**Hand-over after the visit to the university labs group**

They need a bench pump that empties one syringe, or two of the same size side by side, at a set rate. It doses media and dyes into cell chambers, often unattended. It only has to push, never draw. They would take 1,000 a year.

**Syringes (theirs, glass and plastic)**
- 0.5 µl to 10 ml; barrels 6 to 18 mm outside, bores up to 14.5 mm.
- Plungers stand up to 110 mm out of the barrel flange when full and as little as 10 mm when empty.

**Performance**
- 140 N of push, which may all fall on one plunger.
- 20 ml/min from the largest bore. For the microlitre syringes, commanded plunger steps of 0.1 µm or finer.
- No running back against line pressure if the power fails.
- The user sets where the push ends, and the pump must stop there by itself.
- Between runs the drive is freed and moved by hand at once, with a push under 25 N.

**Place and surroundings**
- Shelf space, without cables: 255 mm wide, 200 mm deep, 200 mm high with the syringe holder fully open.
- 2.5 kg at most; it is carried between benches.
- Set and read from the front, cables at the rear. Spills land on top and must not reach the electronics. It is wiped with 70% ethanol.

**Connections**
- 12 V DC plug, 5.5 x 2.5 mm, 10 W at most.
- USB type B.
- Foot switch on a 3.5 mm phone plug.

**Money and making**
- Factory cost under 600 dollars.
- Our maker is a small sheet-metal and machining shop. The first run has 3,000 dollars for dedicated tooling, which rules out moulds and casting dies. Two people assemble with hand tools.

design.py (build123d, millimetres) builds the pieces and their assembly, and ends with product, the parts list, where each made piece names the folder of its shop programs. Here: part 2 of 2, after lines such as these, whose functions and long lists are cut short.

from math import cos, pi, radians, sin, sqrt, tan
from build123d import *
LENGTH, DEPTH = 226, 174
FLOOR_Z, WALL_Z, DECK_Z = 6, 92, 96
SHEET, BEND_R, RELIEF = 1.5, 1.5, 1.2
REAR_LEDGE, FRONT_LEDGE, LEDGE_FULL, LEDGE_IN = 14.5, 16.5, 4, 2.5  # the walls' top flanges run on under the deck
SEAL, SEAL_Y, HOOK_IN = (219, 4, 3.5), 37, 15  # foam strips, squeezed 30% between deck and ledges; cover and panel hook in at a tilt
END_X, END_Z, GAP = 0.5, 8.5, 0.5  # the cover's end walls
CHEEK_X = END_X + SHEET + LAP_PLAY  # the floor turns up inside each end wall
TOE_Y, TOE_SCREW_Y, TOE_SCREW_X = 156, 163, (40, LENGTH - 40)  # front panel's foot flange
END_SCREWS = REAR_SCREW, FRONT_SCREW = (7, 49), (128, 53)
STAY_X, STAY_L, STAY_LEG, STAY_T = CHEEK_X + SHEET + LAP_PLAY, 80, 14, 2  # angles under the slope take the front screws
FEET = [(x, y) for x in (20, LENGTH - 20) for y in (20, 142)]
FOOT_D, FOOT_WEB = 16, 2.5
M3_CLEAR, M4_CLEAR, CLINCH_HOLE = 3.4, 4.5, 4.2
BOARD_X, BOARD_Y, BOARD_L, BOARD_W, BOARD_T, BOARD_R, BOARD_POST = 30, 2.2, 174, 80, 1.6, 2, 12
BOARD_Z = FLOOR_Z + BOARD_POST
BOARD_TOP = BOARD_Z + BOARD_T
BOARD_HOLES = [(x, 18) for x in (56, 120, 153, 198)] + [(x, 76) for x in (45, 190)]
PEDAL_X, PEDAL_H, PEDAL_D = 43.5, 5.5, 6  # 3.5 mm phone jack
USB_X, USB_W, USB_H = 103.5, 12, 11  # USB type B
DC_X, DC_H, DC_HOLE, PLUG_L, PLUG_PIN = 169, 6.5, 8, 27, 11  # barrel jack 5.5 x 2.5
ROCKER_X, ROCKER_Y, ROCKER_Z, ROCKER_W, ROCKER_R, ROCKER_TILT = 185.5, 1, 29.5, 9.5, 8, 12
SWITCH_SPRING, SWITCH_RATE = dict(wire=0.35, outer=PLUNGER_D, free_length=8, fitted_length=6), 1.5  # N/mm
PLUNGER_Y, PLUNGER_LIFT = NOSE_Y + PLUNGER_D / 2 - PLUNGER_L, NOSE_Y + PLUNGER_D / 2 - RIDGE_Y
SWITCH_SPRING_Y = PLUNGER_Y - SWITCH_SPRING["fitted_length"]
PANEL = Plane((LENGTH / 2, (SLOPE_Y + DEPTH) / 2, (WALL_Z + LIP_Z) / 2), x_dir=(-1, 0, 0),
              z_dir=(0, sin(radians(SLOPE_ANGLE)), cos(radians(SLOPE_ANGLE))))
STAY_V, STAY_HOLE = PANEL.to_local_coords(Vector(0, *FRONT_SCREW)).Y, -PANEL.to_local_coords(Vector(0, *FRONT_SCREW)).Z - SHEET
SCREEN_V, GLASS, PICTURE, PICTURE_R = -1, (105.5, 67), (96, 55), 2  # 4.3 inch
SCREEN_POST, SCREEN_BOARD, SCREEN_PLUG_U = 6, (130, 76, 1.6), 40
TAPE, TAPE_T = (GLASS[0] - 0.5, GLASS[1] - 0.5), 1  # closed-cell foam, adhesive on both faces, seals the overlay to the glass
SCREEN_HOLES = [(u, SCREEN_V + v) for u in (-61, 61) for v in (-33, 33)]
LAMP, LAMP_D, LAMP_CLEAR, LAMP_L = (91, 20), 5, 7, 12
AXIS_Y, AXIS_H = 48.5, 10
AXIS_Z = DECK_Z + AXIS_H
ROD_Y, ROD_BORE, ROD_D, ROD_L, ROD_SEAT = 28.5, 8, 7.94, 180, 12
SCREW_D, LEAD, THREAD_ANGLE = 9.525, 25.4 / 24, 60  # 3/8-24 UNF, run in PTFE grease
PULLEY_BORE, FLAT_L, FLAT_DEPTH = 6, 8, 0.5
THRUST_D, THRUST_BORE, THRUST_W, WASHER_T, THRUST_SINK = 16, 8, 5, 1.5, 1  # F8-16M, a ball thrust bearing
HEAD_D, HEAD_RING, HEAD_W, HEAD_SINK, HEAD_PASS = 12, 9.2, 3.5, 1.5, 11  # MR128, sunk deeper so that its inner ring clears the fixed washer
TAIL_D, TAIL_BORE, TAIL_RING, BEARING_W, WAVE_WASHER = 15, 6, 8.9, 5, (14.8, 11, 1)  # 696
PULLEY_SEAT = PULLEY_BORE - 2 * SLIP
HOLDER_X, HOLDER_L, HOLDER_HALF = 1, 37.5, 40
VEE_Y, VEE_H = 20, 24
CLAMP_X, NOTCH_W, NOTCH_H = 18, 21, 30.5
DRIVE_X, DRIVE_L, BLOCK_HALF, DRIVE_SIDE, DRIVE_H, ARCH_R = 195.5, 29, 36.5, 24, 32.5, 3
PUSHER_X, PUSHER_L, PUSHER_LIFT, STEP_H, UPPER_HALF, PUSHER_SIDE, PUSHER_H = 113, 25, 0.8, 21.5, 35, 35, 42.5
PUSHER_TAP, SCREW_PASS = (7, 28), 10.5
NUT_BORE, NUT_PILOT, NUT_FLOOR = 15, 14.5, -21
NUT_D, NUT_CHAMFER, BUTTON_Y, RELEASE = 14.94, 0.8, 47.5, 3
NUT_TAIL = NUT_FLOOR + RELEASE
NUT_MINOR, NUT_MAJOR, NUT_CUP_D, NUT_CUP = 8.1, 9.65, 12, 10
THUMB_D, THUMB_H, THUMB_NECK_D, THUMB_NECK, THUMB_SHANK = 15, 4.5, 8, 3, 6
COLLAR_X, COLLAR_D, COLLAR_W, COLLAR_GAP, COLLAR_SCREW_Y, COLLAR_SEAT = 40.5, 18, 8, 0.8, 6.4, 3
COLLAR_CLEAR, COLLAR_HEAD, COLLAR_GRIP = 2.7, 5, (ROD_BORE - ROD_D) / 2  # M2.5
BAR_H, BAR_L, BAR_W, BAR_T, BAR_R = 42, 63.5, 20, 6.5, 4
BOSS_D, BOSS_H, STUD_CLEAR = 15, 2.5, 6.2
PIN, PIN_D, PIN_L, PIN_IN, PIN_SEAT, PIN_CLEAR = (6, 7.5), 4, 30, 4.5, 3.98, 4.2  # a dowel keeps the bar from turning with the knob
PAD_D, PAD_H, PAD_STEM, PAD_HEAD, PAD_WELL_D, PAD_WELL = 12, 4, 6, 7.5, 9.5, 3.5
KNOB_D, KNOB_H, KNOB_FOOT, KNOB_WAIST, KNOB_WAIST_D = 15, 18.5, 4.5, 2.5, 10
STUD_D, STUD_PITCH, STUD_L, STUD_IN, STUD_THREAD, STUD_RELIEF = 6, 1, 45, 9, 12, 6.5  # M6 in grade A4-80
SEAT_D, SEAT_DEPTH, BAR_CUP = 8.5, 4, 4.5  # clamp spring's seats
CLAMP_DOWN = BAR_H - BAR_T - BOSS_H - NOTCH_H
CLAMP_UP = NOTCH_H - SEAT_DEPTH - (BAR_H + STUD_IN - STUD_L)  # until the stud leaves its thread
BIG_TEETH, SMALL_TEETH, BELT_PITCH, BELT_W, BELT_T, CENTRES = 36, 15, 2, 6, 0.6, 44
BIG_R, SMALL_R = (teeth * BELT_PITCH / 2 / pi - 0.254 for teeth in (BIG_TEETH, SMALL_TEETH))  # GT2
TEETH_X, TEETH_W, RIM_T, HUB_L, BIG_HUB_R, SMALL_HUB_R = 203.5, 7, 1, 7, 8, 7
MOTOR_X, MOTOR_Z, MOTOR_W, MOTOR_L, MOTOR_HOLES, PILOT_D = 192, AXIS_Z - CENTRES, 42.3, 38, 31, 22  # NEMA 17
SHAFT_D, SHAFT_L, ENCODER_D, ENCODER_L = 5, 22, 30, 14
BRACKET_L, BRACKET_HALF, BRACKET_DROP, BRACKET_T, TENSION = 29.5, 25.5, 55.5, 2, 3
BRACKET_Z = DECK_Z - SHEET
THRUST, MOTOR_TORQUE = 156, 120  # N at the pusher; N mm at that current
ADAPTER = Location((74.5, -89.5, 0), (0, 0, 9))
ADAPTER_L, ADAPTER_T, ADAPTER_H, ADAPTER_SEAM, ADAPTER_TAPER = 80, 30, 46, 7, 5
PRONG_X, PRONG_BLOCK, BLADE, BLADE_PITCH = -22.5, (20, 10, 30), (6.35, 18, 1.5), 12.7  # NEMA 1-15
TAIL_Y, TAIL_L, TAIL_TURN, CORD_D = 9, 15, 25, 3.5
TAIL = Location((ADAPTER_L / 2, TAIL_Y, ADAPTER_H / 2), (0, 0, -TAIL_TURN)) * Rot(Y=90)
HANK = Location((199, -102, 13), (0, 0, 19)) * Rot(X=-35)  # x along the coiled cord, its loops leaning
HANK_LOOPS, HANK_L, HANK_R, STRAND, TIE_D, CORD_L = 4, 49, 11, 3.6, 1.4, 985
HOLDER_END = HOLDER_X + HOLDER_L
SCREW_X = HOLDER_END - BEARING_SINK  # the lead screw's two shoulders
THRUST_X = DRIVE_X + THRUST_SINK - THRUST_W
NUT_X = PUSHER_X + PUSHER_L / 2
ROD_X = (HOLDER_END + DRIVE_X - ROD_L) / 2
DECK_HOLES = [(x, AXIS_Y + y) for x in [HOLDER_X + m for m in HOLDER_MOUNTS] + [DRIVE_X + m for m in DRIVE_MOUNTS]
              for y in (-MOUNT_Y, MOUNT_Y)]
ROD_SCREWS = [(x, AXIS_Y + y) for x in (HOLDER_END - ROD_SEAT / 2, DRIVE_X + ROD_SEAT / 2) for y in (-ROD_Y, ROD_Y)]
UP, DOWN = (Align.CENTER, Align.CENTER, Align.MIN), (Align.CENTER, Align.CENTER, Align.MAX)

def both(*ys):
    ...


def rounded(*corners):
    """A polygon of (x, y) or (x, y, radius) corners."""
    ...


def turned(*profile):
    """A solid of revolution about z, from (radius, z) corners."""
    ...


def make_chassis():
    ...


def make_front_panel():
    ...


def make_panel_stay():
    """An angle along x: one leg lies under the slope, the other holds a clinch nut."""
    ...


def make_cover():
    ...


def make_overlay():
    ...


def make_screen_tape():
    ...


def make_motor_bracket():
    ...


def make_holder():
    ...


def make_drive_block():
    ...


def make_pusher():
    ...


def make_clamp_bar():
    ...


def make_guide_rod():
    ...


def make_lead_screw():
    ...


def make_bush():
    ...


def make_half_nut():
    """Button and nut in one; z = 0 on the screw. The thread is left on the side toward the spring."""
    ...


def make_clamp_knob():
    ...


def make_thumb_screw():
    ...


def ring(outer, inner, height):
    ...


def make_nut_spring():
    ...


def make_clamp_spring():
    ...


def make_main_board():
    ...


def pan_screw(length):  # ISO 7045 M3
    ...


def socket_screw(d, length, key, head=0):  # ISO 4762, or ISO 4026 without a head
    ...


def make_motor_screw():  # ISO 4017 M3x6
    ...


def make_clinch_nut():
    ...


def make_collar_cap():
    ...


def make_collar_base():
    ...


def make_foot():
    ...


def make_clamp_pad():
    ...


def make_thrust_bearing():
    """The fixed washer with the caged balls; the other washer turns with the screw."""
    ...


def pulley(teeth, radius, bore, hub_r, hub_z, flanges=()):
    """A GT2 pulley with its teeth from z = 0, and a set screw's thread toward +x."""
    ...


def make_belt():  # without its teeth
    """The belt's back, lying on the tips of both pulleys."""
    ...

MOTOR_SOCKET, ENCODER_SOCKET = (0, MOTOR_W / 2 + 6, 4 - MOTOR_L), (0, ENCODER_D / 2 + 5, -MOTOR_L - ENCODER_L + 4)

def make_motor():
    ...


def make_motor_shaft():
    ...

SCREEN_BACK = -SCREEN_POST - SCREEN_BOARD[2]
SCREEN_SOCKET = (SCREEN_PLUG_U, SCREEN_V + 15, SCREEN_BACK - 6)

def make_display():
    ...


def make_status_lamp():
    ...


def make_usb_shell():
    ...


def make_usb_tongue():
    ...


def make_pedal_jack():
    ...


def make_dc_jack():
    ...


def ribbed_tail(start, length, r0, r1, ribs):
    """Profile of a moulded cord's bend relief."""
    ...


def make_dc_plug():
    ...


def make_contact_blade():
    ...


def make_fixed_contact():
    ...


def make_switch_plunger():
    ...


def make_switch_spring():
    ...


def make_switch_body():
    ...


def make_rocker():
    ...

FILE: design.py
def make_adapter():
    with BuildPart() as adapter:
        with BuildSketch(Plane.XZ.offset(-ADAPTER_SEAM)) as waist:
            with Locations((0, ADAPTER_H / 2)):
                RectangleRounded(ADAPTER_L, ADAPTER_H, 10)
        extrude(amount=ADAPTER_SEAM)
        extrude(waist.sketch, amount=ADAPTER_T - ADAPTER_SEAM, dir=(0, 1, 0), taper=ADAPTER_TAPER)
        fillet(adapter.faces().sort_by(Axis.Y)[-1].edges(), 7.5)
        fillet(adapter.faces().sort_by(Axis.Y)[0].edges(), 2.5)
        with BuildSketch(Plane.XZ.offset(-ADAPTER_SEAM)):
            with Locations((0, ADAPTER_H / 2)):
                RectangleRounded(ADAPTER_L + 2, ADAPTER_H + 2, 9)
                RectangleRounded(ADAPTER_L - 0.8, ADAPTER_H - 0.8, 9.6, mode=Mode.SUBTRACT)
        extrude(amount=0.25, both=True, mode=Mode.SUBTRACT)
        for z, side in ((0, -1), (ADAPTER_H, 1)):  # finger grooves on both halves
            for y, length, lean in ((-ADAPTER_SEAM, 9, 0), (15, 20, ADAPTER_TAPER)):
                with BuildSketch(Plane(Location((0, ADAPTER_SEAM, z), (-side * lean, 0, 0)))):
                    with Locations((0, y)), GridLocations(5.5, 0, 10, 1):
                        SlotOverall(length, 2, rotation=90)
                extrude(amount=0.7, both=True, mode=Mode.SUBTRACT)
        with Locations((PRONG_X, 0, ADAPTER_H / 2)):
            Box(*PRONG_BLOCK, align=(Align.CENTER, Align.MAX, Align.CENTER))
        add(TAIL * turned((0, -3), (4.2, -3), *ribbed_tail(0, TAIL_L, 5.2, 3.6, 5)[1:]))
    return adapter.part


def make_blade():
    width, length, thickness = BLADE
    with BuildPart() as blade:
        with BuildSketch():
            add(rounded((-width / 2, 0), (-width / 2, -length, 2), (width / 2, -length, 2), (width / 2, 0)))
            with Locations((0, 4.2 - length)):
                Circle(1.6, mode=Mode.SUBTRACT)
        extrude(amount=thickness / 2, both=True)
    return blade.part


def place(at, along, x=None):
    """A turned piece or a screw at a point, its z along a direction."""
    return Plane(at, x_dir=x, z_dir=along).location


def copies(name, count):
    return [f"{name}-{k + 1}" for k in range(count)]


if __name__ == "__main__":
    X, Y, Z, BACK, FORE, BELOW = (1, 0, 0), (0, 1, 0), (0, 0, 1), (0, -1, 0), (-1, 0, 0), (0, 0, -1)
    on_panel = PANEL.location
    rods = [AXIS_Y + y for y in both(ROD_Y)]
    clamp_x, bar_z, collar_x = HOLDER_X + CLAMP_X, DECK_Z + BAR_H, COLLAR_X + COLLAR_W / 2
    big_hub, small_hub = TEETH_W + RIM_T + HUB_L / 2, -HUB_L / 2
    at_motor = place((MOTOR_X, AXIS_Y, MOTOR_Z), X, BELOW)
    at_switch = Pos(ROCKER_X, ROCKER_Y, ROCKER_Z)
    at_rocker = at_switch * Rot(X=-ROCKER_TILT)
    motor_screws = [(AXIS_Y + y, MOTOR_Z + z) for y in both(MOTOR_HOLES / 2) for z in both(MOTOR_HOLES / 2)]
    ends = [(lambda x: x, X, FORE), (lambda x: LENGTH - x, FORE, X)]
    bush, rod, pad, foot, blade, clinch = make_bush(), make_guide_rod(), make_clamp_pad(), make_foot(), make_blade(), make_clinch_nut()
    screw, case_screw, stay, seal = pan_screw(6), pan_screw(8), make_panel_stay(), Box(*SEAL, align=DOWN)
    deck_screw, rod_screw, pulley_screw = socket_screw(4, 10, 3, 7), socket_screw(4, 5, 2), socket_screw(3, 5, 1.5)
    motor_screw, collar_screw, washer = make_motor_screw(), socket_screw(2.5, 8, 2, 4.5), ring(7, 3.2, 0.5)
    board_post, screen_post = ring(CLINCH_HOLE, 3, BOARD_POST), ring(CLINCH_HOLE, 3, SCREEN_POST)

    assembly = Compound(children=[
        Location() * make_chassis(),  # Chassis-1
        Location() * make_cover(),  # Cover-1
        Location() * make_front_panel(),  # Front panel-1
        *[on_panel * place((side * (LENGTH / 2 - STAY_X), STAY_V, -SHEET), BELOW, (0, -side, 0)) * stay for side in (1, -1)],  # Panel stay
        *[Pos(LENGTH / 2, AXIS_Y + y, DECK_Z - SHEET) * seal for y in both(SEAL_Y)],  # Deck seal
        on_panel * make_overlay(),  # Overlay-1
        on_panel * Pos(0, SCREEN_V, -TAPE_T) * make_screen_tape(),  # Screen tape-1
        on_panel * make_display(),  # Display-1
        on_panel * Pos(*LAMP) * make_status_lamp(),  # Status lamp-1
        *[on_panel * place((u, v, 0), BELOW) * screen_post for u, v in SCREEN_HOLES],  # Display standoff
        *[on_panel * place((u, v, SCREEN_BACK), BELOW) * screw for u, v in SCREEN_HOLES],  # Display screw
        *[Pos(x, y, FLOOR_Z + SHEET) * clinch for x, y in FEET],  # Clinch nut
        *[place((at(CHEEK_X + SHEET), *REAR_SCREW), inward) * clinch for at, inward, _ in ends],  # Clinch nut
        *[place((at(STAY_X + STAY_T), *FRONT_SCREW), inward) * clinch for at, inward, _ in ends],  # Clinch nut
        *[Pos(x, TOE_SCREW_Y, FLOOR_Z + 2 * SHEET) * clinch for x in TOE_SCREW_X],  # Clinch nut
        *[place((at(END_X), y, z), outward) * case_screw for at, _, outward in ends for y, z in END_SCREWS],  # Case screw
        *[place((x, TOE_SCREW_Y, FLOOR_Z), BELOW) * case_screw for x in TOE_SCREW_X],  # Case screw
        *[Pos(x, y, FLOOR_Z) * foot for x, y in FEET],  # Foot
        *[place((x, y, FLOOR_Z - FOOT_WEB), BELOW) * screw for x, y in FEET],  # Foot screw
        *[Pos(x, y, FLOOR_Z) * board_post for x, y in BOARD_HOLES],  # Board standoff
        Pos(BOARD_X, BOARD_Y, BOARD_Z) * make_main_board(),  # Main board-1
        *[Pos(x, y, BOARD_TOP) * screw for x, y in BOARD_HOLES],  # Board screw
        Pos(PEDAL_X, 0, BOARD_TOP) * make_pedal_jack(),  # Foot switch jack-1
        Pos(USB_X, 0, BOARD_TOP) * make_usb_shell(),  # USB socket-1
        Pos(USB_X, 0, BOARD_TOP) * make_usb_tongue(),  # USB tongue-1
        Pos(DC_X, SHEET + GAP, BOARD_TOP) * make_dc_jack(),  # DC jack-1
        at_switch * make_switch_body(),  # Power switch-1
        at_switch * make_contact_blade(),  # Contact blade-1
        at_switch * make_fixed_contact(),  # Fixed contact-1
        at_rocker * make_rocker(),  # Rocker-1
        at_rocker * place((0, SWITCH_SPRING_Y, 0), Y) * make_switch_spring(),  # Switch spring-1
        at_rocker * place((0, PLUNGER_Y, 0), Y) * make_switch_plunger(),  # Switch plunger-1
        Pos(HOLDER_X, AXIS_Y, DECK_Z) * make_holder(),  # Holder-1
        Pos(DRIVE_X, AXIS_Y, DECK_Z) * make_drive_block(),  # Drive block-1
        *[place((x, y, BRACKET_Z - BRACKET_T * (x > DRIVE_X)), BELOW) * deck_screw for x, y in DECK_HOLES],  # Deck screw
        *[place((ROD_X, y, AXIS_Z), X) * rod for y in rods],  # Guide rod
        *[place((x, y, AXIS_Z - ROD_D / 2 - 5), BELOW) * rod_screw for x, y in ROD_SCREWS],  # Rod set screw
        place((SCREW_X, AXIS_Y, AXIS_Z), X, BELOW) * make_lead_screw(),  # Lead screw-1
        place((SCREW_X, AXIS_Y, AXIS_Z), FORE) * ring(TAIL_D, TAIL_RING + 0.1, BEARING_W),  # Tail bearing outer ring-1
        place((SCREW_X, AXIS_Y, AXIS_Z), FORE) * ring(TAIL_RING, TAIL_BORE, BEARING_W),  # Tail bearing inner ring-1
        place((SCREW_X - BEARING_W, AXIS_Y, AXIS_Z), FORE) * ring(*WAVE_WASHER),  # Wave washer-1
        place((DRIVE_X + HEAD_SINK, AXIS_Y, AXIS_Z), X) * ring(HEAD_D, HEAD_RING + 0.1, HEAD_W),  # Head bearing outer ring-1
        place((DRIVE_X + HEAD_SINK, AXIS_Y, AXIS_Z), X) * ring(HEAD_RING, THRUST_BORE, HEAD_W),  # Head bearing inner ring-1
        place((DRIVE_X + THRUST_SINK, AXIS_Y, AXIS_Z), FORE) * make_thrust_bearing(),  # Thrust bearing fixed washer-1
        place((THRUST_X, AXIS_Y, AXIS_Z), X) * ring(THRUST_D, THRUST_BORE, WASHER_T),  # Thrust bearing turning washer-1
        Pos(PUSHER_X, AXIS_Y, DECK_Z) * make_pusher(),  # Pusher-1
        *[place((x, y, AXIS_Z), inward) * bush for x, inward in ((PUSHER_X, X), (PUSHER_X + PUSHER_L, FORE)) for y in rods],  # Bush
        place((NUT_X, AXIS_Y, AXIS_Z), Y, X) * make_half_nut(),  # Half nut-1
        place((NUT_X, AXIS_Y + NUT_FLOOR, AXIS_Z), Y) * make_nut_spring(),  # Nut spring-1
        place((PUSHER_X + PUSHER_TAP[0], AXIS_Y + UPPER_HALF, DECK_Z + PUSHER_TAP[1]), Y) * make_thumb_screw(),  # Thumb screw-1
        Pos(COLLAR_X, rods[1], AXIS_Z - COLLAR_GRIP) * make_collar_cap(),  # Collar cap-1
        Pos(COLLAR_X, rods[1], AXIS_Z + COLLAR_GRIP) * make_collar_base(),  # Collar base-1
        *[Pos(collar_x, rods[1] + y, AXIS_Z - COLLAR_GRIP + COLLAR_SEAT) * collar_screw for y in both(COLLAR_SCREW_Y)],  # Collar screw
        Pos(clamp_x, AXIS_Y, DECK_Z + NOTCH_H - SEAT_DEPTH) * make_clamp_spring(),  # Clamp spring-1
        Pos(clamp_x, AXIS_Y, bar_z) * make_clamp_bar(),  # Clamp bar-1
        *[Pos(clamp_x, AXIS_Y + y, bar_z - BAR_T) * pad for y in both(VEE_Y)],  # Clamp pad
        Pos(clamp_x + PIN[0], AXIS_Y + PIN[1], bar_z - BAR_T + PIN_IN - PIN_L) * Cylinder(PIN_D / 2, PIN_L, align=UP),  # Guide pin-1
        Pos(clamp_x, AXIS_Y, bar_z) * make_clamp_knob(),  # Clamp knob-1
        Pos(clamp_x, AXIS_Y, bar_z + STUD_IN) * Cylinder(STUD_D / 2, STUD_L, align=DOWN),  # Clamp stud-1
        Pos(MOTOR_X, AXIS_Y, BRACKET_Z) * make_motor_bracket(),  # Motor bracket-1
        at_motor * make_motor(),  # Motor-1
        at_motor * make_motor_shaft(),  # Motor shaft-1
        *[place((MOTOR_X + BRACKET_T, y, z), X) * washer for y, z in motor_screws],  # Motor washer
        *[place((MOTOR_X + BRACKET_T + 0.5, y, z), X) * motor_screw for y, z in motor_screws],  # Motor screw
        place((TEETH_X, AXIS_Y, MOTOR_Z), X, BELOW) * pulley(SMALL_TEETH, SMALL_R, SHAFT_D, SMALL_HUB_R, small_hub),  # Motor pulley-1
        place((TEETH_X, AXIS_Y, AXIS_Z), X, BELOW) * pulley(BIG_TEETH, BIG_R, PULLEY_BORE, BIG_HUB_R, big_hub, (-RIM_T, TEETH_W)),  # Screw pulley-1
        place((TEETH_X + small_hub, AXIS_Y, MOTOR_Z - SHAFT_D / 2 + FLAT_DEPTH - 5), BELOW) * pulley_screw,  # Pulley set screw-1
        place((TEETH_X + big_hub, AXIS_Y, AXIS_Z - PULLEY_SEAT / 2 + FLAT_DEPTH - 5), BELOW) * pulley_screw,  # Pulley set screw-2
        Pos(TEETH_X + TEETH_W / 2, AXIS_Y, AXIS_Z) * make_belt(),  # Belt-1
        ADAPTER * make_adapter(),  # Wall adapter-1
        *[ADAPTER * Pos(PRONG_X, -PRONG_BLOCK[1], ADAPTER_H / 2 + z) * blade for z in both(BLADE_PITCH / 2)],  # Adapter blade
        place((DC_X, 0, BOARD_TOP + DC_H), BACK) * make_dc_plug(),  # DC plug-1
    ])

    def made(name, material, finish, **more):
        return name, {"folder": name.lower().replace(" ", "_"), "material": material, "finish": finish, **more}

    def bought(name, what, finish=None, material=None, grams=None, **more):
        return name, {key: value for key, value in dict(bought=what, finish=finish, material=material, grams=grams, **more).items() if value}

    def thread(male, d, pitch, start, end):
        return {"male": male, "d": d, "pitch": pitch, "from": start, "to": end}

    def put(names, side, travel=30):
        return {"put": names if isinstance(names, list) else [names], "from": side, "travel": travel}

    def hook(group, y, travel):
        """Slides in tilted about the deck's seam at y, then swings down and squeezes the seal."""
        return {**put(group, Y, travel), "turn": {"at": [0, y, WALL_Z + GAP], "axis": X, "angle": HOOK_IN}}

    def spot(frame, *point):
        return [round(c, 2) for c in (frame * Pos(*point)).position]

    def way(frame, *direction):
        return [round(c, 3) for c in (Rot(*frame.orientation) * Pos(*direction)).position]

    def lead(name, ref, far_end, run, wires, **plug):
        """A crimped harness from a header of the board; its wires are (net, pin, far pin, wire, amps)."""
        return {"name": name, "after": "@drive", "ends": {"board": {"board": "Main board-1", "ref": ref, **plug}, "unit": far_end},
                "runs": [{"via": ["board", *run, "unit"], "cover": "twisted"}],
                "wires": [[net, f"board.{a}", f"unit.{b}", wire, amps] for net, a, b, wire, amps in wires]}

    def act(name, joint, start, end, grip, at, by, curve):
        return {"act": name, "joint": joint, "from": start, "to": end, "grip": grip, "at": at, "hold": "Chassis-1", "by": by, "curve": curve, "source": "worked"}

    # The cord passes the twist tie outward along an upper row of strands and back along a lower one.
    rows = [STRAND * ((HANK_LOOPS - 1) / 2 - k // 2) for k in range(2 * HANK_LOOPS)]
    half_loop = [(7, STRAND / 2), (HANK_L - HANK_R, HANK_R), (HANK_L - 0.3 * HANK_R, 0.7 * HANK_R)]
    loop = [*half_loop, (HANK_L, 0), *[(x, -z) for x, z in reversed(half_loop)]]
    hank = [spot(HANK, (-1)**k * x, y + (next_y - y) * n / 6, (-1)**k * z)
            for k, (y, next_y) in enumerate(zip(rows, rows[1:])) for n, (x, z) in enumerate(loop)]
    tie_y, tie_z = rows[0] + STRAND / 2 + TIE_D / 2, STRAND + TIE_D / 2
    twist_tie = [((-9, 12, 18), (0, 1, -1)), ((-10, 17, 8), (0, -1, -2)), ((-1, tie_y - 3, tie_z), BACK), ((-1, 3 - tie_y, tie_z), BACK),
                 ((0, -tie_y, 0), BELOW), ((1, 3 - tie_y, -tie_z), Y), ((1, tie_y - 3, -tie_z), Y), ((3, 18, 7), Z), ((5, 13, 18), (0, -1, 1))]

    LAVENDER, BLACK = "#a9b0ea paint", "#141416 anodised"
    MOTOR = "stepper motor NEMA 17, 0.9 deg, 0.8 A 4 W, 0.3 N m, with optical encoder 5 V"
    SWITCH = ("rocker switch for boards, right angle, 30 V 3 A, operating force 3.5 N, "
              "with coil spring {wire} x {outer}, free length {free_length}, {rate} N/mm").format(**SWITCH_SPRING, rate=SWITCH_RATE)
    USB = "USB type B socket for boards"
    TAIL_BEARING, HEAD_BEARING = "sealed stainless ball bearing S696-2RS, 6 x 15 x 5", "sealed stainless ball bearing SMR128-2RS, 8 x 12 x 3.5"
    THRUST_BEARING = "stainless ball thrust bearing F8-16M, 8 x 16 x 5, static rating at least 1000 N"
    COLLAR = "two-piece clamp collar 8 x 18 x 8"
    SUPPLY = "wall adapter, double insulated, 12 V DC 3 A"
    normal, inward = tuple(PANEL.z_dir), tuple(-PANEL.z_dir)
    forward, back = PUSHER_X - COLLAR_X - COLLAR_W, THRUST_X - PUSHER_X - PUSHER_L
    motor_turn = 360 * BIG_TEETH / SMALL_TEETH / LEAD  # degrees a mm
    knob_turn = 360 / STUD_PITCH
    open_turn, knob_top = 8 * knob_turn, [clamp_x, AXIS_Y, bar_z + KNOB_H - 5]
    barrel = 6.6  # a 1 ml syringe; thicker ones stop the knob sooner
    touch = round((VEE_H + barrel / 2 * (1 + sqrt(2)) - BAR_H + BAR_T + PAD_H) * knob_turn)
    tight = touch - 0.75 * knob_turn

    product = {
        "name": "Dual-syringe infusion pump",
        "yearly": 1000,
        "pieces": dict([
            made("Chassis", "aluminium 5052-H32", LAVENDER),
            made("Cover", "aluminium 5052-H32", LAVENDER),
            made("Front panel", "aluminium 5052-H32", LAVENDER),
            made("Panel stay", "aluminium 6063-T6", LAVENDER),
            made("Overlay", "PET", "#5b68d6 plastic"),
            made("Screen tape", "foam", "black rubber"),
            made("Motor bracket", "steel DC01", "zinc steel"),
            made("Holder", "aluminium 6061-T6", BLACK,
                 threads=[thread(False, STUD_D, STUD_PITCH, [CLAMP_X, 0, NOTCH_H - SEAT_DEPTH], [CLAMP_X, 0, NOTCH_H - SEAT_DEPTH - STUD_THREAD])]),
            made("Drive block", "aluminium 6061-T6", BLACK),
            made("Pusher", "aluminium 6061-T6", BLACK),
            made("Clamp bar", "aluminium 6061-T6", "#2a2a2c paint"),
            made("Guide rod", "stainless steel 303", "stainless steel"),
            made("Lead screw", "stainless steel 303", "stainless steel"),
            made("Half nut", "brass C360", "brass"),
            made("Bush", "bronze CuSn12", "bronze"),
            made("Clamp knob", "stainless steel 303", "stainless steel"),
            made("Thumb screw", "stainless steel 303", "blackened steel", threads=[thread(True, 4, 0.7, [0, 0, -THUMB_SHANK], [0, 0, -1.5])]),
            made("Nut spring", "stainless spring steel 301", "stainless steel"),
            made("Clamp spring", "stainless spring steel 301", "stainless steel"),
            made("Main board", "FR4", "green plastic"),
            bought("Display", "4.3 inch colour touch display, 480 x 272, serial, 5 V 1.2 W", "#15181c plastic", "glass", 110),
            bought("Status lamp", "snap-in panel LED with leads, green, 2 V 10 mA", "green plastic", "PC", 1),
            bought("Foot switch jack", "3.5 mm phone jack for boards", "nickel", "brass C260", 2),
            bought("USB socket", USB, "nickel", "steel DC01", 3),
            bought("USB tongue", USB, "black plastic", "PBT-GF30", 0.3),
            bought("DC jack", "barrel jack 5.5 x 2.5 for boards, 30 V 5 A", "black plastic", "PBT-GF30", 2),
            bought("Power switch", SWITCH, "black plastic", "PA6", 3),
            bought("Rocker", SWITCH, "black plastic", "PA6", 1),
            bought("Switch spring", SWITCH, "steel", "spring steel", 0.06),
            *[bought(name, SWITCH, "silver", "brass C260") for name in ("Switch plunger", "Contact blade", "Fixed contact")],
            bought("Wall adapter", SUPPLY, "#1e1e22 plastic", "PC-ABS V0", 110),
            bought("Adapter blade", SUPPLY, "nickel", "brass C260", 1.4),
            bought("DC plug", "moulded barrel plug 5.5 x 2.5", "black plastic", "PVC", 4),
            bought("Motor", MOTOR, "dark grey paint", "steel DC01", 290,
                   threads=[thread(False, 3, 0.5, [x, y, 0], [x, y, -5.5]) for x in both(MOTOR_HOLES / 2) for y in both(MOTOR_HOLES / 2)]),
            bought("Motor shaft", MOTOR, "stainless steel", "stainless steel 303", 9),
            bought("Motor pulley", "timing pulley GT2, 15 teeth, bore 5", "aluminium", "aluminium 6061-T6",
                   threads=[thread(False, 3, 0.5, [SMALL_HUB_R, 0, small_hub], [SHAFT_D / 2, 0, small_hub])]),
            bought("Screw pulley", "timing pulley GT2, 36 teeth, bore 6", "aluminium", "aluminium 6061-T6",
                   threads=[thread(False, 3, 0.5, [BIG_HUB_R, 0, big_hub], [PULLEY_BORE / 2, 0, big_hub])]),
            bought("Belt", "toothed belt GT2, 140 x 6", "black rubber", "rubber CR", 1.5),
            *[bought(f"Tail bearing {side} ring", TAIL_BEARING, "stainless steel", "stainless steel 440C") for side in ("outer", "inner")],
            *[bought(f"Head bearing {side} ring", HEAD_BEARING, "stainless steel", "stainless steel 440C") for side in ("outer", "inner")],
            *[bought(f"Thrust bearing {side} washer", THRUST_BEARING, "stainless steel", "stainless steel 440C") for side in ("fixed", "turning")],
            bought("Wave washer", "wave washer for a 15 mm bearing seat, free height 2, 20 N at 1", "stainless steel", "stainless spring steel 301", 0.1),
            bought("Collar cap", COLLAR, "aluminium", "aluminium 6061-T6"),
            bought("Collar base", COLLAR, "aluminium", "aluminium 6061-T6",
                   threads=[thread(False, 2.5, 0.45, [COLLAR_W / 2, y, -COLLAR_GAP / 2], [COLLAR_W / 2, y, -6]) for y in both(COLLAR_SCREW_Y)]),
            bought("Deck seal", f"self-adhesive closed-cell EPDM foam strip {SEAL[1]} x {SEAL[2]}", "black rubber", "foam"),
            bought("Guide pin", f"ISO2338 {PIN_D}x{PIN_L}", "stainless steel"),
            bought("Clamp pad", "push-in stem bumper 12 x 4", "black rubber", "rubber EPDM"),
            bought("Foot", "screw-on rubber foot 16 x 6", "black rubber", "rubber NBR"),
            bought("Clamp stud", f"ROD M{STUD_D}x{STUD_L}", "stainless steel"),
            bought("Clinch nut", "CLINCH M3"),
            bought("Board standoff", f"STANDOFF M3x{BOARD_POST}"),
            bought("Display standoff", f"STANDOFF M3x{SCREEN_POST}"),
            *[bought(f"{use} screw", "ISO7045 M3x6", "stainless steel") for use in ("Foot", "Board", "Display")],
            bought("Case screw", "ISO7045 M3x8", "stainless steel"),
            bought("Deck screw", "ISO4762 M4x10"),
            bought("Motor screw", "ISO4017 M3x6"),  # a spanner reaches them from the cover's open sides
            bought("Motor washer", "ISO7089 M3"),
            bought("Collar screw", "ISO4762 M2.5x8", "blackened steel"),
            bought("Rod set screw", "ISO4026 M4x5"),
            bought("Pulley set screw", "ISO4026 M3x5"),
        ]),
        "bodies": {
            "frame": ["Chassis-1"],
            "rotor": ["Motor shaft-1", "Motor pulley-1", "Pulley set screw-1"],
            "lead screw": ["Lead screw-1", "Screw pulley-1", "Pulley set screw-2", "Tail bearing inner ring-1", "Head bearing inner ring-1",
                           "Thrust bearing turning washer-1"],
            "pusher": ["Pusher-1", *copies("Bush", 4), "Thumb screw-1", "Nut spring-1"],
            "nut": ["Half nut-1"],
            "knob": ["Clamp knob-1", "Clamp stud-1"],
            "bar": ["Clamp bar-1", "Guide pin-1", *copies("Clamp pad", 2)],
            "collar": ["Collar cap-1", "Collar base-1", *copies("Collar screw", 2)],
            "rocker": ["Rocker-1", "Switch spring-1"],
            "plunger": ["Switch plunger-1"],
        },

        "joins": [
            # nuts and standoffs are self-clinching: the sheet flows into a groove that isn't drawn
            *[[name, "Chassis-1", "press"] for name in copies("Clinch nut", 6) + copies("Board standoff", 6)],
            ["Clinch nut-7", "Panel stay-1", "press"], ["Clinch nut-8", "Panel stay-2", "press"],
            *[[name, "Front panel-1", "press"] for name in copies("Clinch nut", 10)[8:] + copies("Display standoff", 4)],
            *[[name, "Front panel-1", "weld"] for name in copies("Panel stay", 2)],  # three spot welds each, before the powder
            *[[name, "Cover-1", "glue"] for name in copies("Deck seal", 2)],
            *[[name, "Pusher-1", "press"] for name in copies("Bush", 4)],
            ["Guide pin-1", "Clamp bar-1", "press"],
            ["Head bearing outer ring-1", "Drive block-1", "glue"],  # retaining compound
            *[[name, "Clamp bar-1", "snap"] for name in copies("Clamp pad", 2)],
            *[[name, "Main board-1", "solder"] for name in ("Foot switch jack-1", "USB socket-1", "DC jack-1", "Power switch-1")],
            ["Overlay-1", "Front panel-1", "glue"], ["Screen tape-1", "Display-1", "glue"], ["Screen tape-1", "Overlay-1", "glue"],
            ["Status lamp-1", "Front panel-1", "snap"],
            ["Clamp stud-1", "Clamp knob-1", "glue"],  # thread locker, as on the screws that turn or shake
            ["Pulley set screw-1", "Motor pulley-1", "glue"], ["Pulley set screw-2", "Screw pulley-1", "glue"],
            *[[name, "Motor-1", "glue"] for name in copies("Motor screw", 4)],
        ],
        "joints": [
            {"name": "motor", "type": "hinge", "on": "frame", "moves": "rotor", "at": [MOTOR_X, AXIS_Y, MOTOR_Z], "axis": X},
            {"name": "screw", "type": "hinge", "on": "frame", "moves": "lead screw", "at": [THRUST_X, AXIS_Y, AXIS_Z], "axis": X},
            # the stroke ends at the collar, wherever that is set; the range is for its place as drawn
            {"name": "feed", "type": "slide", "on": "frame", "moves": "pusher", "at": [NUT_X, AXIS_Y, AXIS_Z], "axis": FORE, "range": [-back, forward]},
            {"name": "release", "type": "slide", "on": "pusher", "moves": "nut", "at": [NUT_X, AXIS_Y, AXIS_Z], "axis": BACK, "range": [0, RELEASE]},
            {"name": "clamp", "type": "screw", "on": "frame", "moves": "knob", "at": [clamp_x, AXIS_Y, bar_z], "axis": Z, "pitch": STUD_PITCH,
             "range": [-CLAMP_DOWN * knob_turn, CLAMP_UP * knob_turn], "comes_out": True},
            # the bar slides on stud and guide pin, and lifts off once the knob is out
            {"name": "bar", "type": "slide", "on": "frame", "moves": "bar", "at": [clamp_x, AXIS_Y, bar_z], "axis": Z, "range": [-CLAMP_DOWN, CLAMP_UP]},
            # with its screws eased the collar also turns on the rod
            {"name": "collar", "type": "slide", "on": "frame", "moves": "collar", "at": [collar_x, rods[1], AXIS_Z], "axis": X,
             "range": [HOLDER_END - COLLAR_X, forward + back], "after": {"motor": -back * motor_turn}, "holds_by": ["Collar cap-1", "Guide rod-2"]},
            {"name": "power", "type": "hinge", "on": "frame", "moves": "rocker", "at": [ROCKER_X, ROCKER_Y, ROCKER_Z], "axis": X,
             "range": [0, 2 * ROCKER_TILT], "holds_by": ["Switch plunger-1", "Contact blade-1"]},
            {"name": "plunger", "type": "slide", "on": "rocker", "moves": "plunger", "at": spot(at_rocker, 0, PLUNGER_Y, 0), "axis": way(at_rocker, *BACK),
             "range": [0, PLUNGER_LIFT]},
        ],
        "stops": [
            {"joint": "feed", "at": forward, "between": ["Pusher-1", "Collar cap-1"]},
            {"joint": "feed", "at": -back, "between": ["Pusher-1", "Thrust bearing turning washer-1"]},
            {"joint": "collar", "at": HOLDER_END - COLLAR_X, "between": ["Collar cap-1", "Holder-1"]},
            {"joint": "collar", "at": forward + back, "between": ["Collar cap-1", "Pusher-1"]},
            {"joint": "release", "at": 0, "between": ["Half nut-1", "Lead screw-1"]},
            {"joint": "release", "at": RELEASE, "between": ["Half nut-1", "Pusher-1"]},
            {"joint": "power", "at": 0, "between": ["Switch plunger-1", "Fixed contact-1"]},
            {"joint": "power", "at": 2 * ROCKER_TILT, "between": ["Switch plunger-1", "Power switch-1"]},
        ],
        "couples": [
            {"follows": "screw", "drive": "motor", "between": ["Screw pulley-1", "Motor pulley-1"], "belt": "Belt-1"},
            # while the button is held, the nut is out of mesh and the pusher slides by hand
            {"follows": "feed", "drive": "screw", "ratio": LEAD / 360, "between": ["Half nut-1", "Lead screw-1"]},
        ],
        "followers": [
            {"joint": "bar", "between": ["Clamp bar-1", "Clamp knob-1"], "toward": 1},
            {"joint": "plunger", "between": ["Switch plunger-1", "Contact blade-1"], "toward": -1},
        ],
        "springs": [
            {"copy": "Nut spring-1", "from": ["pusher", [NUT_X, AXIS_Y + NUT_FLOOR, AXIS_Z]], "to": ["nut", [NUT_X, AXIS_Y + NUT_TAIL + NUT_CUP, AXIS_Z]]},
            {"copy": "Clamp spring-1", "from": ["frame", [clamp_x, AXIS_Y, DECK_Z + NOTCH_H - SEAT_DEPTH]],
             "to": ["bar", [clamp_x, AXIS_Y, bar_z - BAR_T - BOSS_H + BAR_CUP]]},
            {"copy": "Switch spring-1", "from": ["rocker", spot(at_rocker, 0, SWITCH_SPRING_Y, 0)], "to": ["plunger", spot(at_rocker, 0, PLUNGER_Y, 0)]},
        ],
        "harnesses": [
            lead("Motor", "J4", {"on": "Motor-1", "by": "JST PH 6", "at": spot(at_motor, *MOTOR_SOCKET), "out": Y, "row": BELOW}, [70, [168, 92, 48]],
                 [("A1", 1, 1, "AWG26 black", 0.8), ("A2", 2, 4, "AWG26 green", 0.8), ("B2", 3, 6, "AWG26 blue", 0.8), ("B1", 4, 3, "AWG26 red", 0.8)]),
            lead("Encoder", "J5", {"on": "Motor-1", "by": "JST PH 5", "at": spot(at_motor, *ENCODER_SOCKET), "out": Y, "row": BELOW}, [70, [135, 86, 48]],
                 [("GND", 1, 1, "AWG26 brown", 0.03), ("ENC_A", 3, 3, "AWG26 blue", 0.01),
                  ("+5V", 4, 4, "AWG26 orange", 0.03), ("ENC_B", 5, 5, "AWG26 yellow", 0.01)]),
            lead("Display", "J6", {"on": "Display-1", "by": "JST PH 4", "at": spot(on_panel, *SCREEN_SOCKET), "out": inward, "row": X,
                                   "keyed": "wired pin for pin, so it works either way round"}, [220, [88, 50, 55], [110, 35, 60], [105, 75, 60]],
                 [("+5V", 1, 1, "AWG26 red", 0.25), ("TX>RX", 2, 2, "AWG26 white", 0.01),
                  ("RX>TX", 3, 3, "AWG26 green", 0.01), ("GND", 4, 4, "AWG26 black", 0.25)]),
            lead("Lamp", "J7", {"on": "Status lamp-1", "by": "lead", "at": spot(on_panel, *LAMP, -LAMP_L), "out": inward, "row": X, "pitch": 2},
                 [220, [55, 45, 55], [35, 30, 60], [22, 60, 50]], [("LAMP_A", 1, 1, "AWG26 red", 0.01), ("LAMP_K", 2, 2, "AWG26 black", 0.01)],
                 fitted_in_place=True),  # its housing goes on once the leads are through the panel
            # the cord comes with the adapter, and a twist tie keeps its coil; the plug pulls out of its jack
            {"name": "Adapter cord",
             "ends": {"adapter": {"on": "Wall adapter-1", "by": "mould", "at": spot(ADAPTER * TAIL, 0, 0, TAIL_L), "out": way(ADAPTER * TAIL, *Z)},
                      "plug": {"on": "DC jack-1", "drawn": "DC plug-1", "by": "barrel", "at": [DC_X, -PLUG_L, BOARD_TOP + DC_H], "out": BACK}},
             "runs": [{"via": ["adapter", CORD_L, [156, -88, 21], [180, -97, 17], spot(HANK, -7, rows[0], STRAND / 2), *hank, spot(HANK, -7, rows[-1], -STRAND / 2),
                               [174, -108, 2], [157, -105, 2], [149, -92, 2], [160, -74, 3], [173, -52, 14], "plug"], "dressed": True}],
             "cables": [{"kind": "2x0.25 DC cord", "d": CORD_D, "from": "adapter", "to": "plug", "amps": 0.7}]},
        ],
        "cables": [{"d": TIE_D, "finish": "black plastic", "through": [["frame", spot(HANK, *at), way(HANK, *along)] for at, along in twist_tie]}],
        "beside": ["Wall adapter-1", *copies("Adapter blade", 2)],
        "order": [
            put("Chassis-1", Z),
            put(copies("Clinch nut", 4), Z), put("Clinch nut-5", X), put("Clinch nut-6", FORE),
            put(copies("Board standoff", 6), BELOW), put(copies("Foot", 4), BELOW), put(copies("Foot screw", 4), BELOW),
            {"group": "board", "steps": [
                put("Main board-1", Z), put(["Foot switch jack-1", "DC jack-1"], Z), put(["USB socket-1", "USB tongue-1"], Z),
                put(["Power switch-1", "Contact blade-1", "Fixed contact-1", "Rocker-1", "Switch spring-1", "Switch plunger-1"], Z)]},
            {"put": ["@board"], "path": [[0, 21, 0], [0, 0, 90]]},
            put(copies("Board screw", 6), Z),
            {"group": "drive", "steps": [
                put("Cover-1", Z), put(copies("Deck seal", 2), BELOW), put("Drive block-1", Z), put("Motor bracket-1", BELOW, 90),  # a bead of silicone, not drawn, seals the block's foot
                put(copies("Deck screw", 8)[4:], BELOW), put(["Head bearing outer ring-1", "Head bearing inner ring-1"], FORE),
                put(["Thrust bearing fixed washer-1", "Thrust bearing turning washer-1"], FORE),  # grease holds them until the screw comes in
                put(copies("Guide rod", 2), FORE),
                {"group": "pusher", "steps": [
                    put("Pusher-1", Z), put(["Bush-1", "Bush-2"], FORE), put(["Bush-3", "Bush-4"], X), put("Nut spring-1", Y, 80), put("Half nut-1", Y, 80)]},
                put("@pusher", FORE, 145),
                {"group": "pulley", "steps": [put("Screw pulley-1", Z), {"put": ["Belt-1"], "in_place": "wound"}]},
                put("@pulley", BELOW, 110),  # held up through the deck's window while the screw comes in
                {**put("Lead screw-1", FORE, 225), "aside": {"Half nut-1": [0, -RELEASE, 0]}}, put("Pulley set screw-2", BELOW),
                {"group": "collar", "steps": [put("Collar base-1", Z), put("Collar cap-1", Z), put(copies("Collar screw", 2), Z)]},
                put("@collar", FORE, 55),
                {"group": "holder", "steps": [
                    put("Holder-1", Z), put("Wave washer-1", X), put(["Tail bearing outer ring-1", "Tail bearing inner ring-1"], X)]},
                put("@holder", FORE, 45), put(copies("Deck screw", 4), BELOW), put(copies("Rod set screw", 4), BELOW),  # silicone, not drawn, then fills their holes
                {"group": "motor", "steps": [put(["Motor-1", "Motor shaft-1"], Z), put("Motor pulley-1", X), put("Pulley set screw-1", BELOW)]},
                # the motor enters the slack belt at the top of its slots, and is held down with 30 N while its screws are tightened
                {"put": ["@motor"], "path": [[0, 0, TENSION / 2], [-30, 0, 0], [0, 0, -100]]},
                put(copies("Motor washer", 4), X, 10), put(copies("Motor screw", 4), X, 10)]},
            hook("@drive", LEDGE_FULL, 190),
            {"group": "front", "steps": [
                put("Front panel-1", Z), put(copies("Panel stay", 2), inward), put("Clinch nut-7", X), put("Clinch nut-8", FORE),
                put(["Clinch nut-9", "Clinch nut-10"], Z, 5), put(copies("Display standoff", 4), normal),
                put("Display-1", inward), put(copies("Display screw", 4), inward, 10), put("Screen tape-1", normal), put("Overlay-1", normal),
                put("Status lamp-1", normal)]},
            hook("@front", 2 * AXIS_Y - LEDGE_FULL, 100),
            put(["Case screw-1", "Case screw-2"], FORE), put(["Case screw-3", "Case screw-4"], X), put(["Case screw-5", "Case screw-6"], BELOW),
            put("Thumb screw-1", Y), put("Clamp spring-1", Z),
            {"group": "bar", "steps": [put("Clamp bar-1", Z), put("Guide pin-1", BELOW), put(copies("Clamp pad", 2), BELOW)]},
            put("@bar", Z),
            {"group": "knob", "steps": [put("Clamp knob-1", Z), put("Clamp stud-1", BELOW)]},
            put("@knob", Z, 50),
            put(["Wall adapter-1", *copies("Adapter blade", 2)], Z), put("DC plug-1", BACK),
        ],
        "spec": {
            # the pump without its adapter, up to the top of the knob
            "size": [LENGTH, DEPTH, bar_z + KNOB_H], "grams": 2100, "volts": 12, "watts": 8, "range_c": [4, 40], "meets": ["water", "ethanol"],
            "wetted": [], "mates": [],  # only the syringes touch the sample, and their barrels follow no standard
            "work": [{"drive": "motor", "by": "motor", "out": "feed", "newtons": THRUST, "rated": MOTOR_TORQUE}],
            "loads": [{"joint": "feed", "newtons": THRUST}],
            "acts": [
                act("key press", "power", 2 * ROCKER_TILT, 0, "Rocker-1", spot(at_rocker, 0, -3.2, 6), ["Switch spring-1", ["Switch plunger-1", "Contact blade-1"]],
                    [[2 * ROCKER_TILT, 3.5], [15, 2.8], [ROCKER_TILT, 0.6], [9, -1.2], [1, -1.6], [0, 2]]),
                # with the thrust off: the controller backs the screw off a turn after a stall, and offers it after any other stop
                act("press release button", "release", 0, RELEASE, "Half nut-1", [NUT_X, AXIS_Y + BUTTON_Y, AXIS_Z], ["Nut spring-1"],
                    [[0, 15.4], [RELEASE, 18.2]]),
                act("slide pusher back, button held", "feed", 0, -back, "Pusher-1", [NUT_X, AXIS_Y, DECK_Z + PUSHER_SIDE],
                    [["Bush-1", "Guide rod-1"], ["Bush-2", "Guide rod-2"], "oil"], [[0, 2], [-2, 1.5], [-back, 1.5]]),
                act("open barrel clamp", "clamp", 0, open_turn, "Clamp knob-1", knob_top, ["Clamp spring-1", ["Clamp stud-1", "Holder-1"]],
                    [[0, 3], [open_turn, 2]]),
                {"act": "lift", "mate": "syringe", "from": 0, "to": 20, "hold": "Holder-1", "by": ["its weight"],
                 "curve": [[0, 0.2], [20, 0.2]], "source": "worked"},
                act("close barrel clamp", "clamp", open_turn, tight, "Clamp knob-1", knob_top,
                    ["Clamp spring-1", ["Clamp stud-1", "Holder-1"], "pads squeezed on the barrels"], [[open_turn, 3], [touch, 5], [tight, 250]]),
                act("set stop collar, screws eased", "collar", 30, 0, "Collar cap-1", [COLLAR_X + COLLAR_W, rods[1], AXIS_Z + 7.5], ["oil"],
                    [[30, 0.5], [0, 0.3]]),
            ]},
        "show": [
            {"move": {"clamp": open_turn}, "seconds": 1},
            {"move": {"clamp": 0}, "seconds": 1},
            {"light": True, "seconds": 0.3},
            {"move": {"motor": 62 * motor_turn}, "seconds": 3.5, "steady": True},
            {"move": {"release": RELEASE}, "seconds": 0.3},
            {"move": {"release": 0}, "seconds": 0.3},
        ],
    }
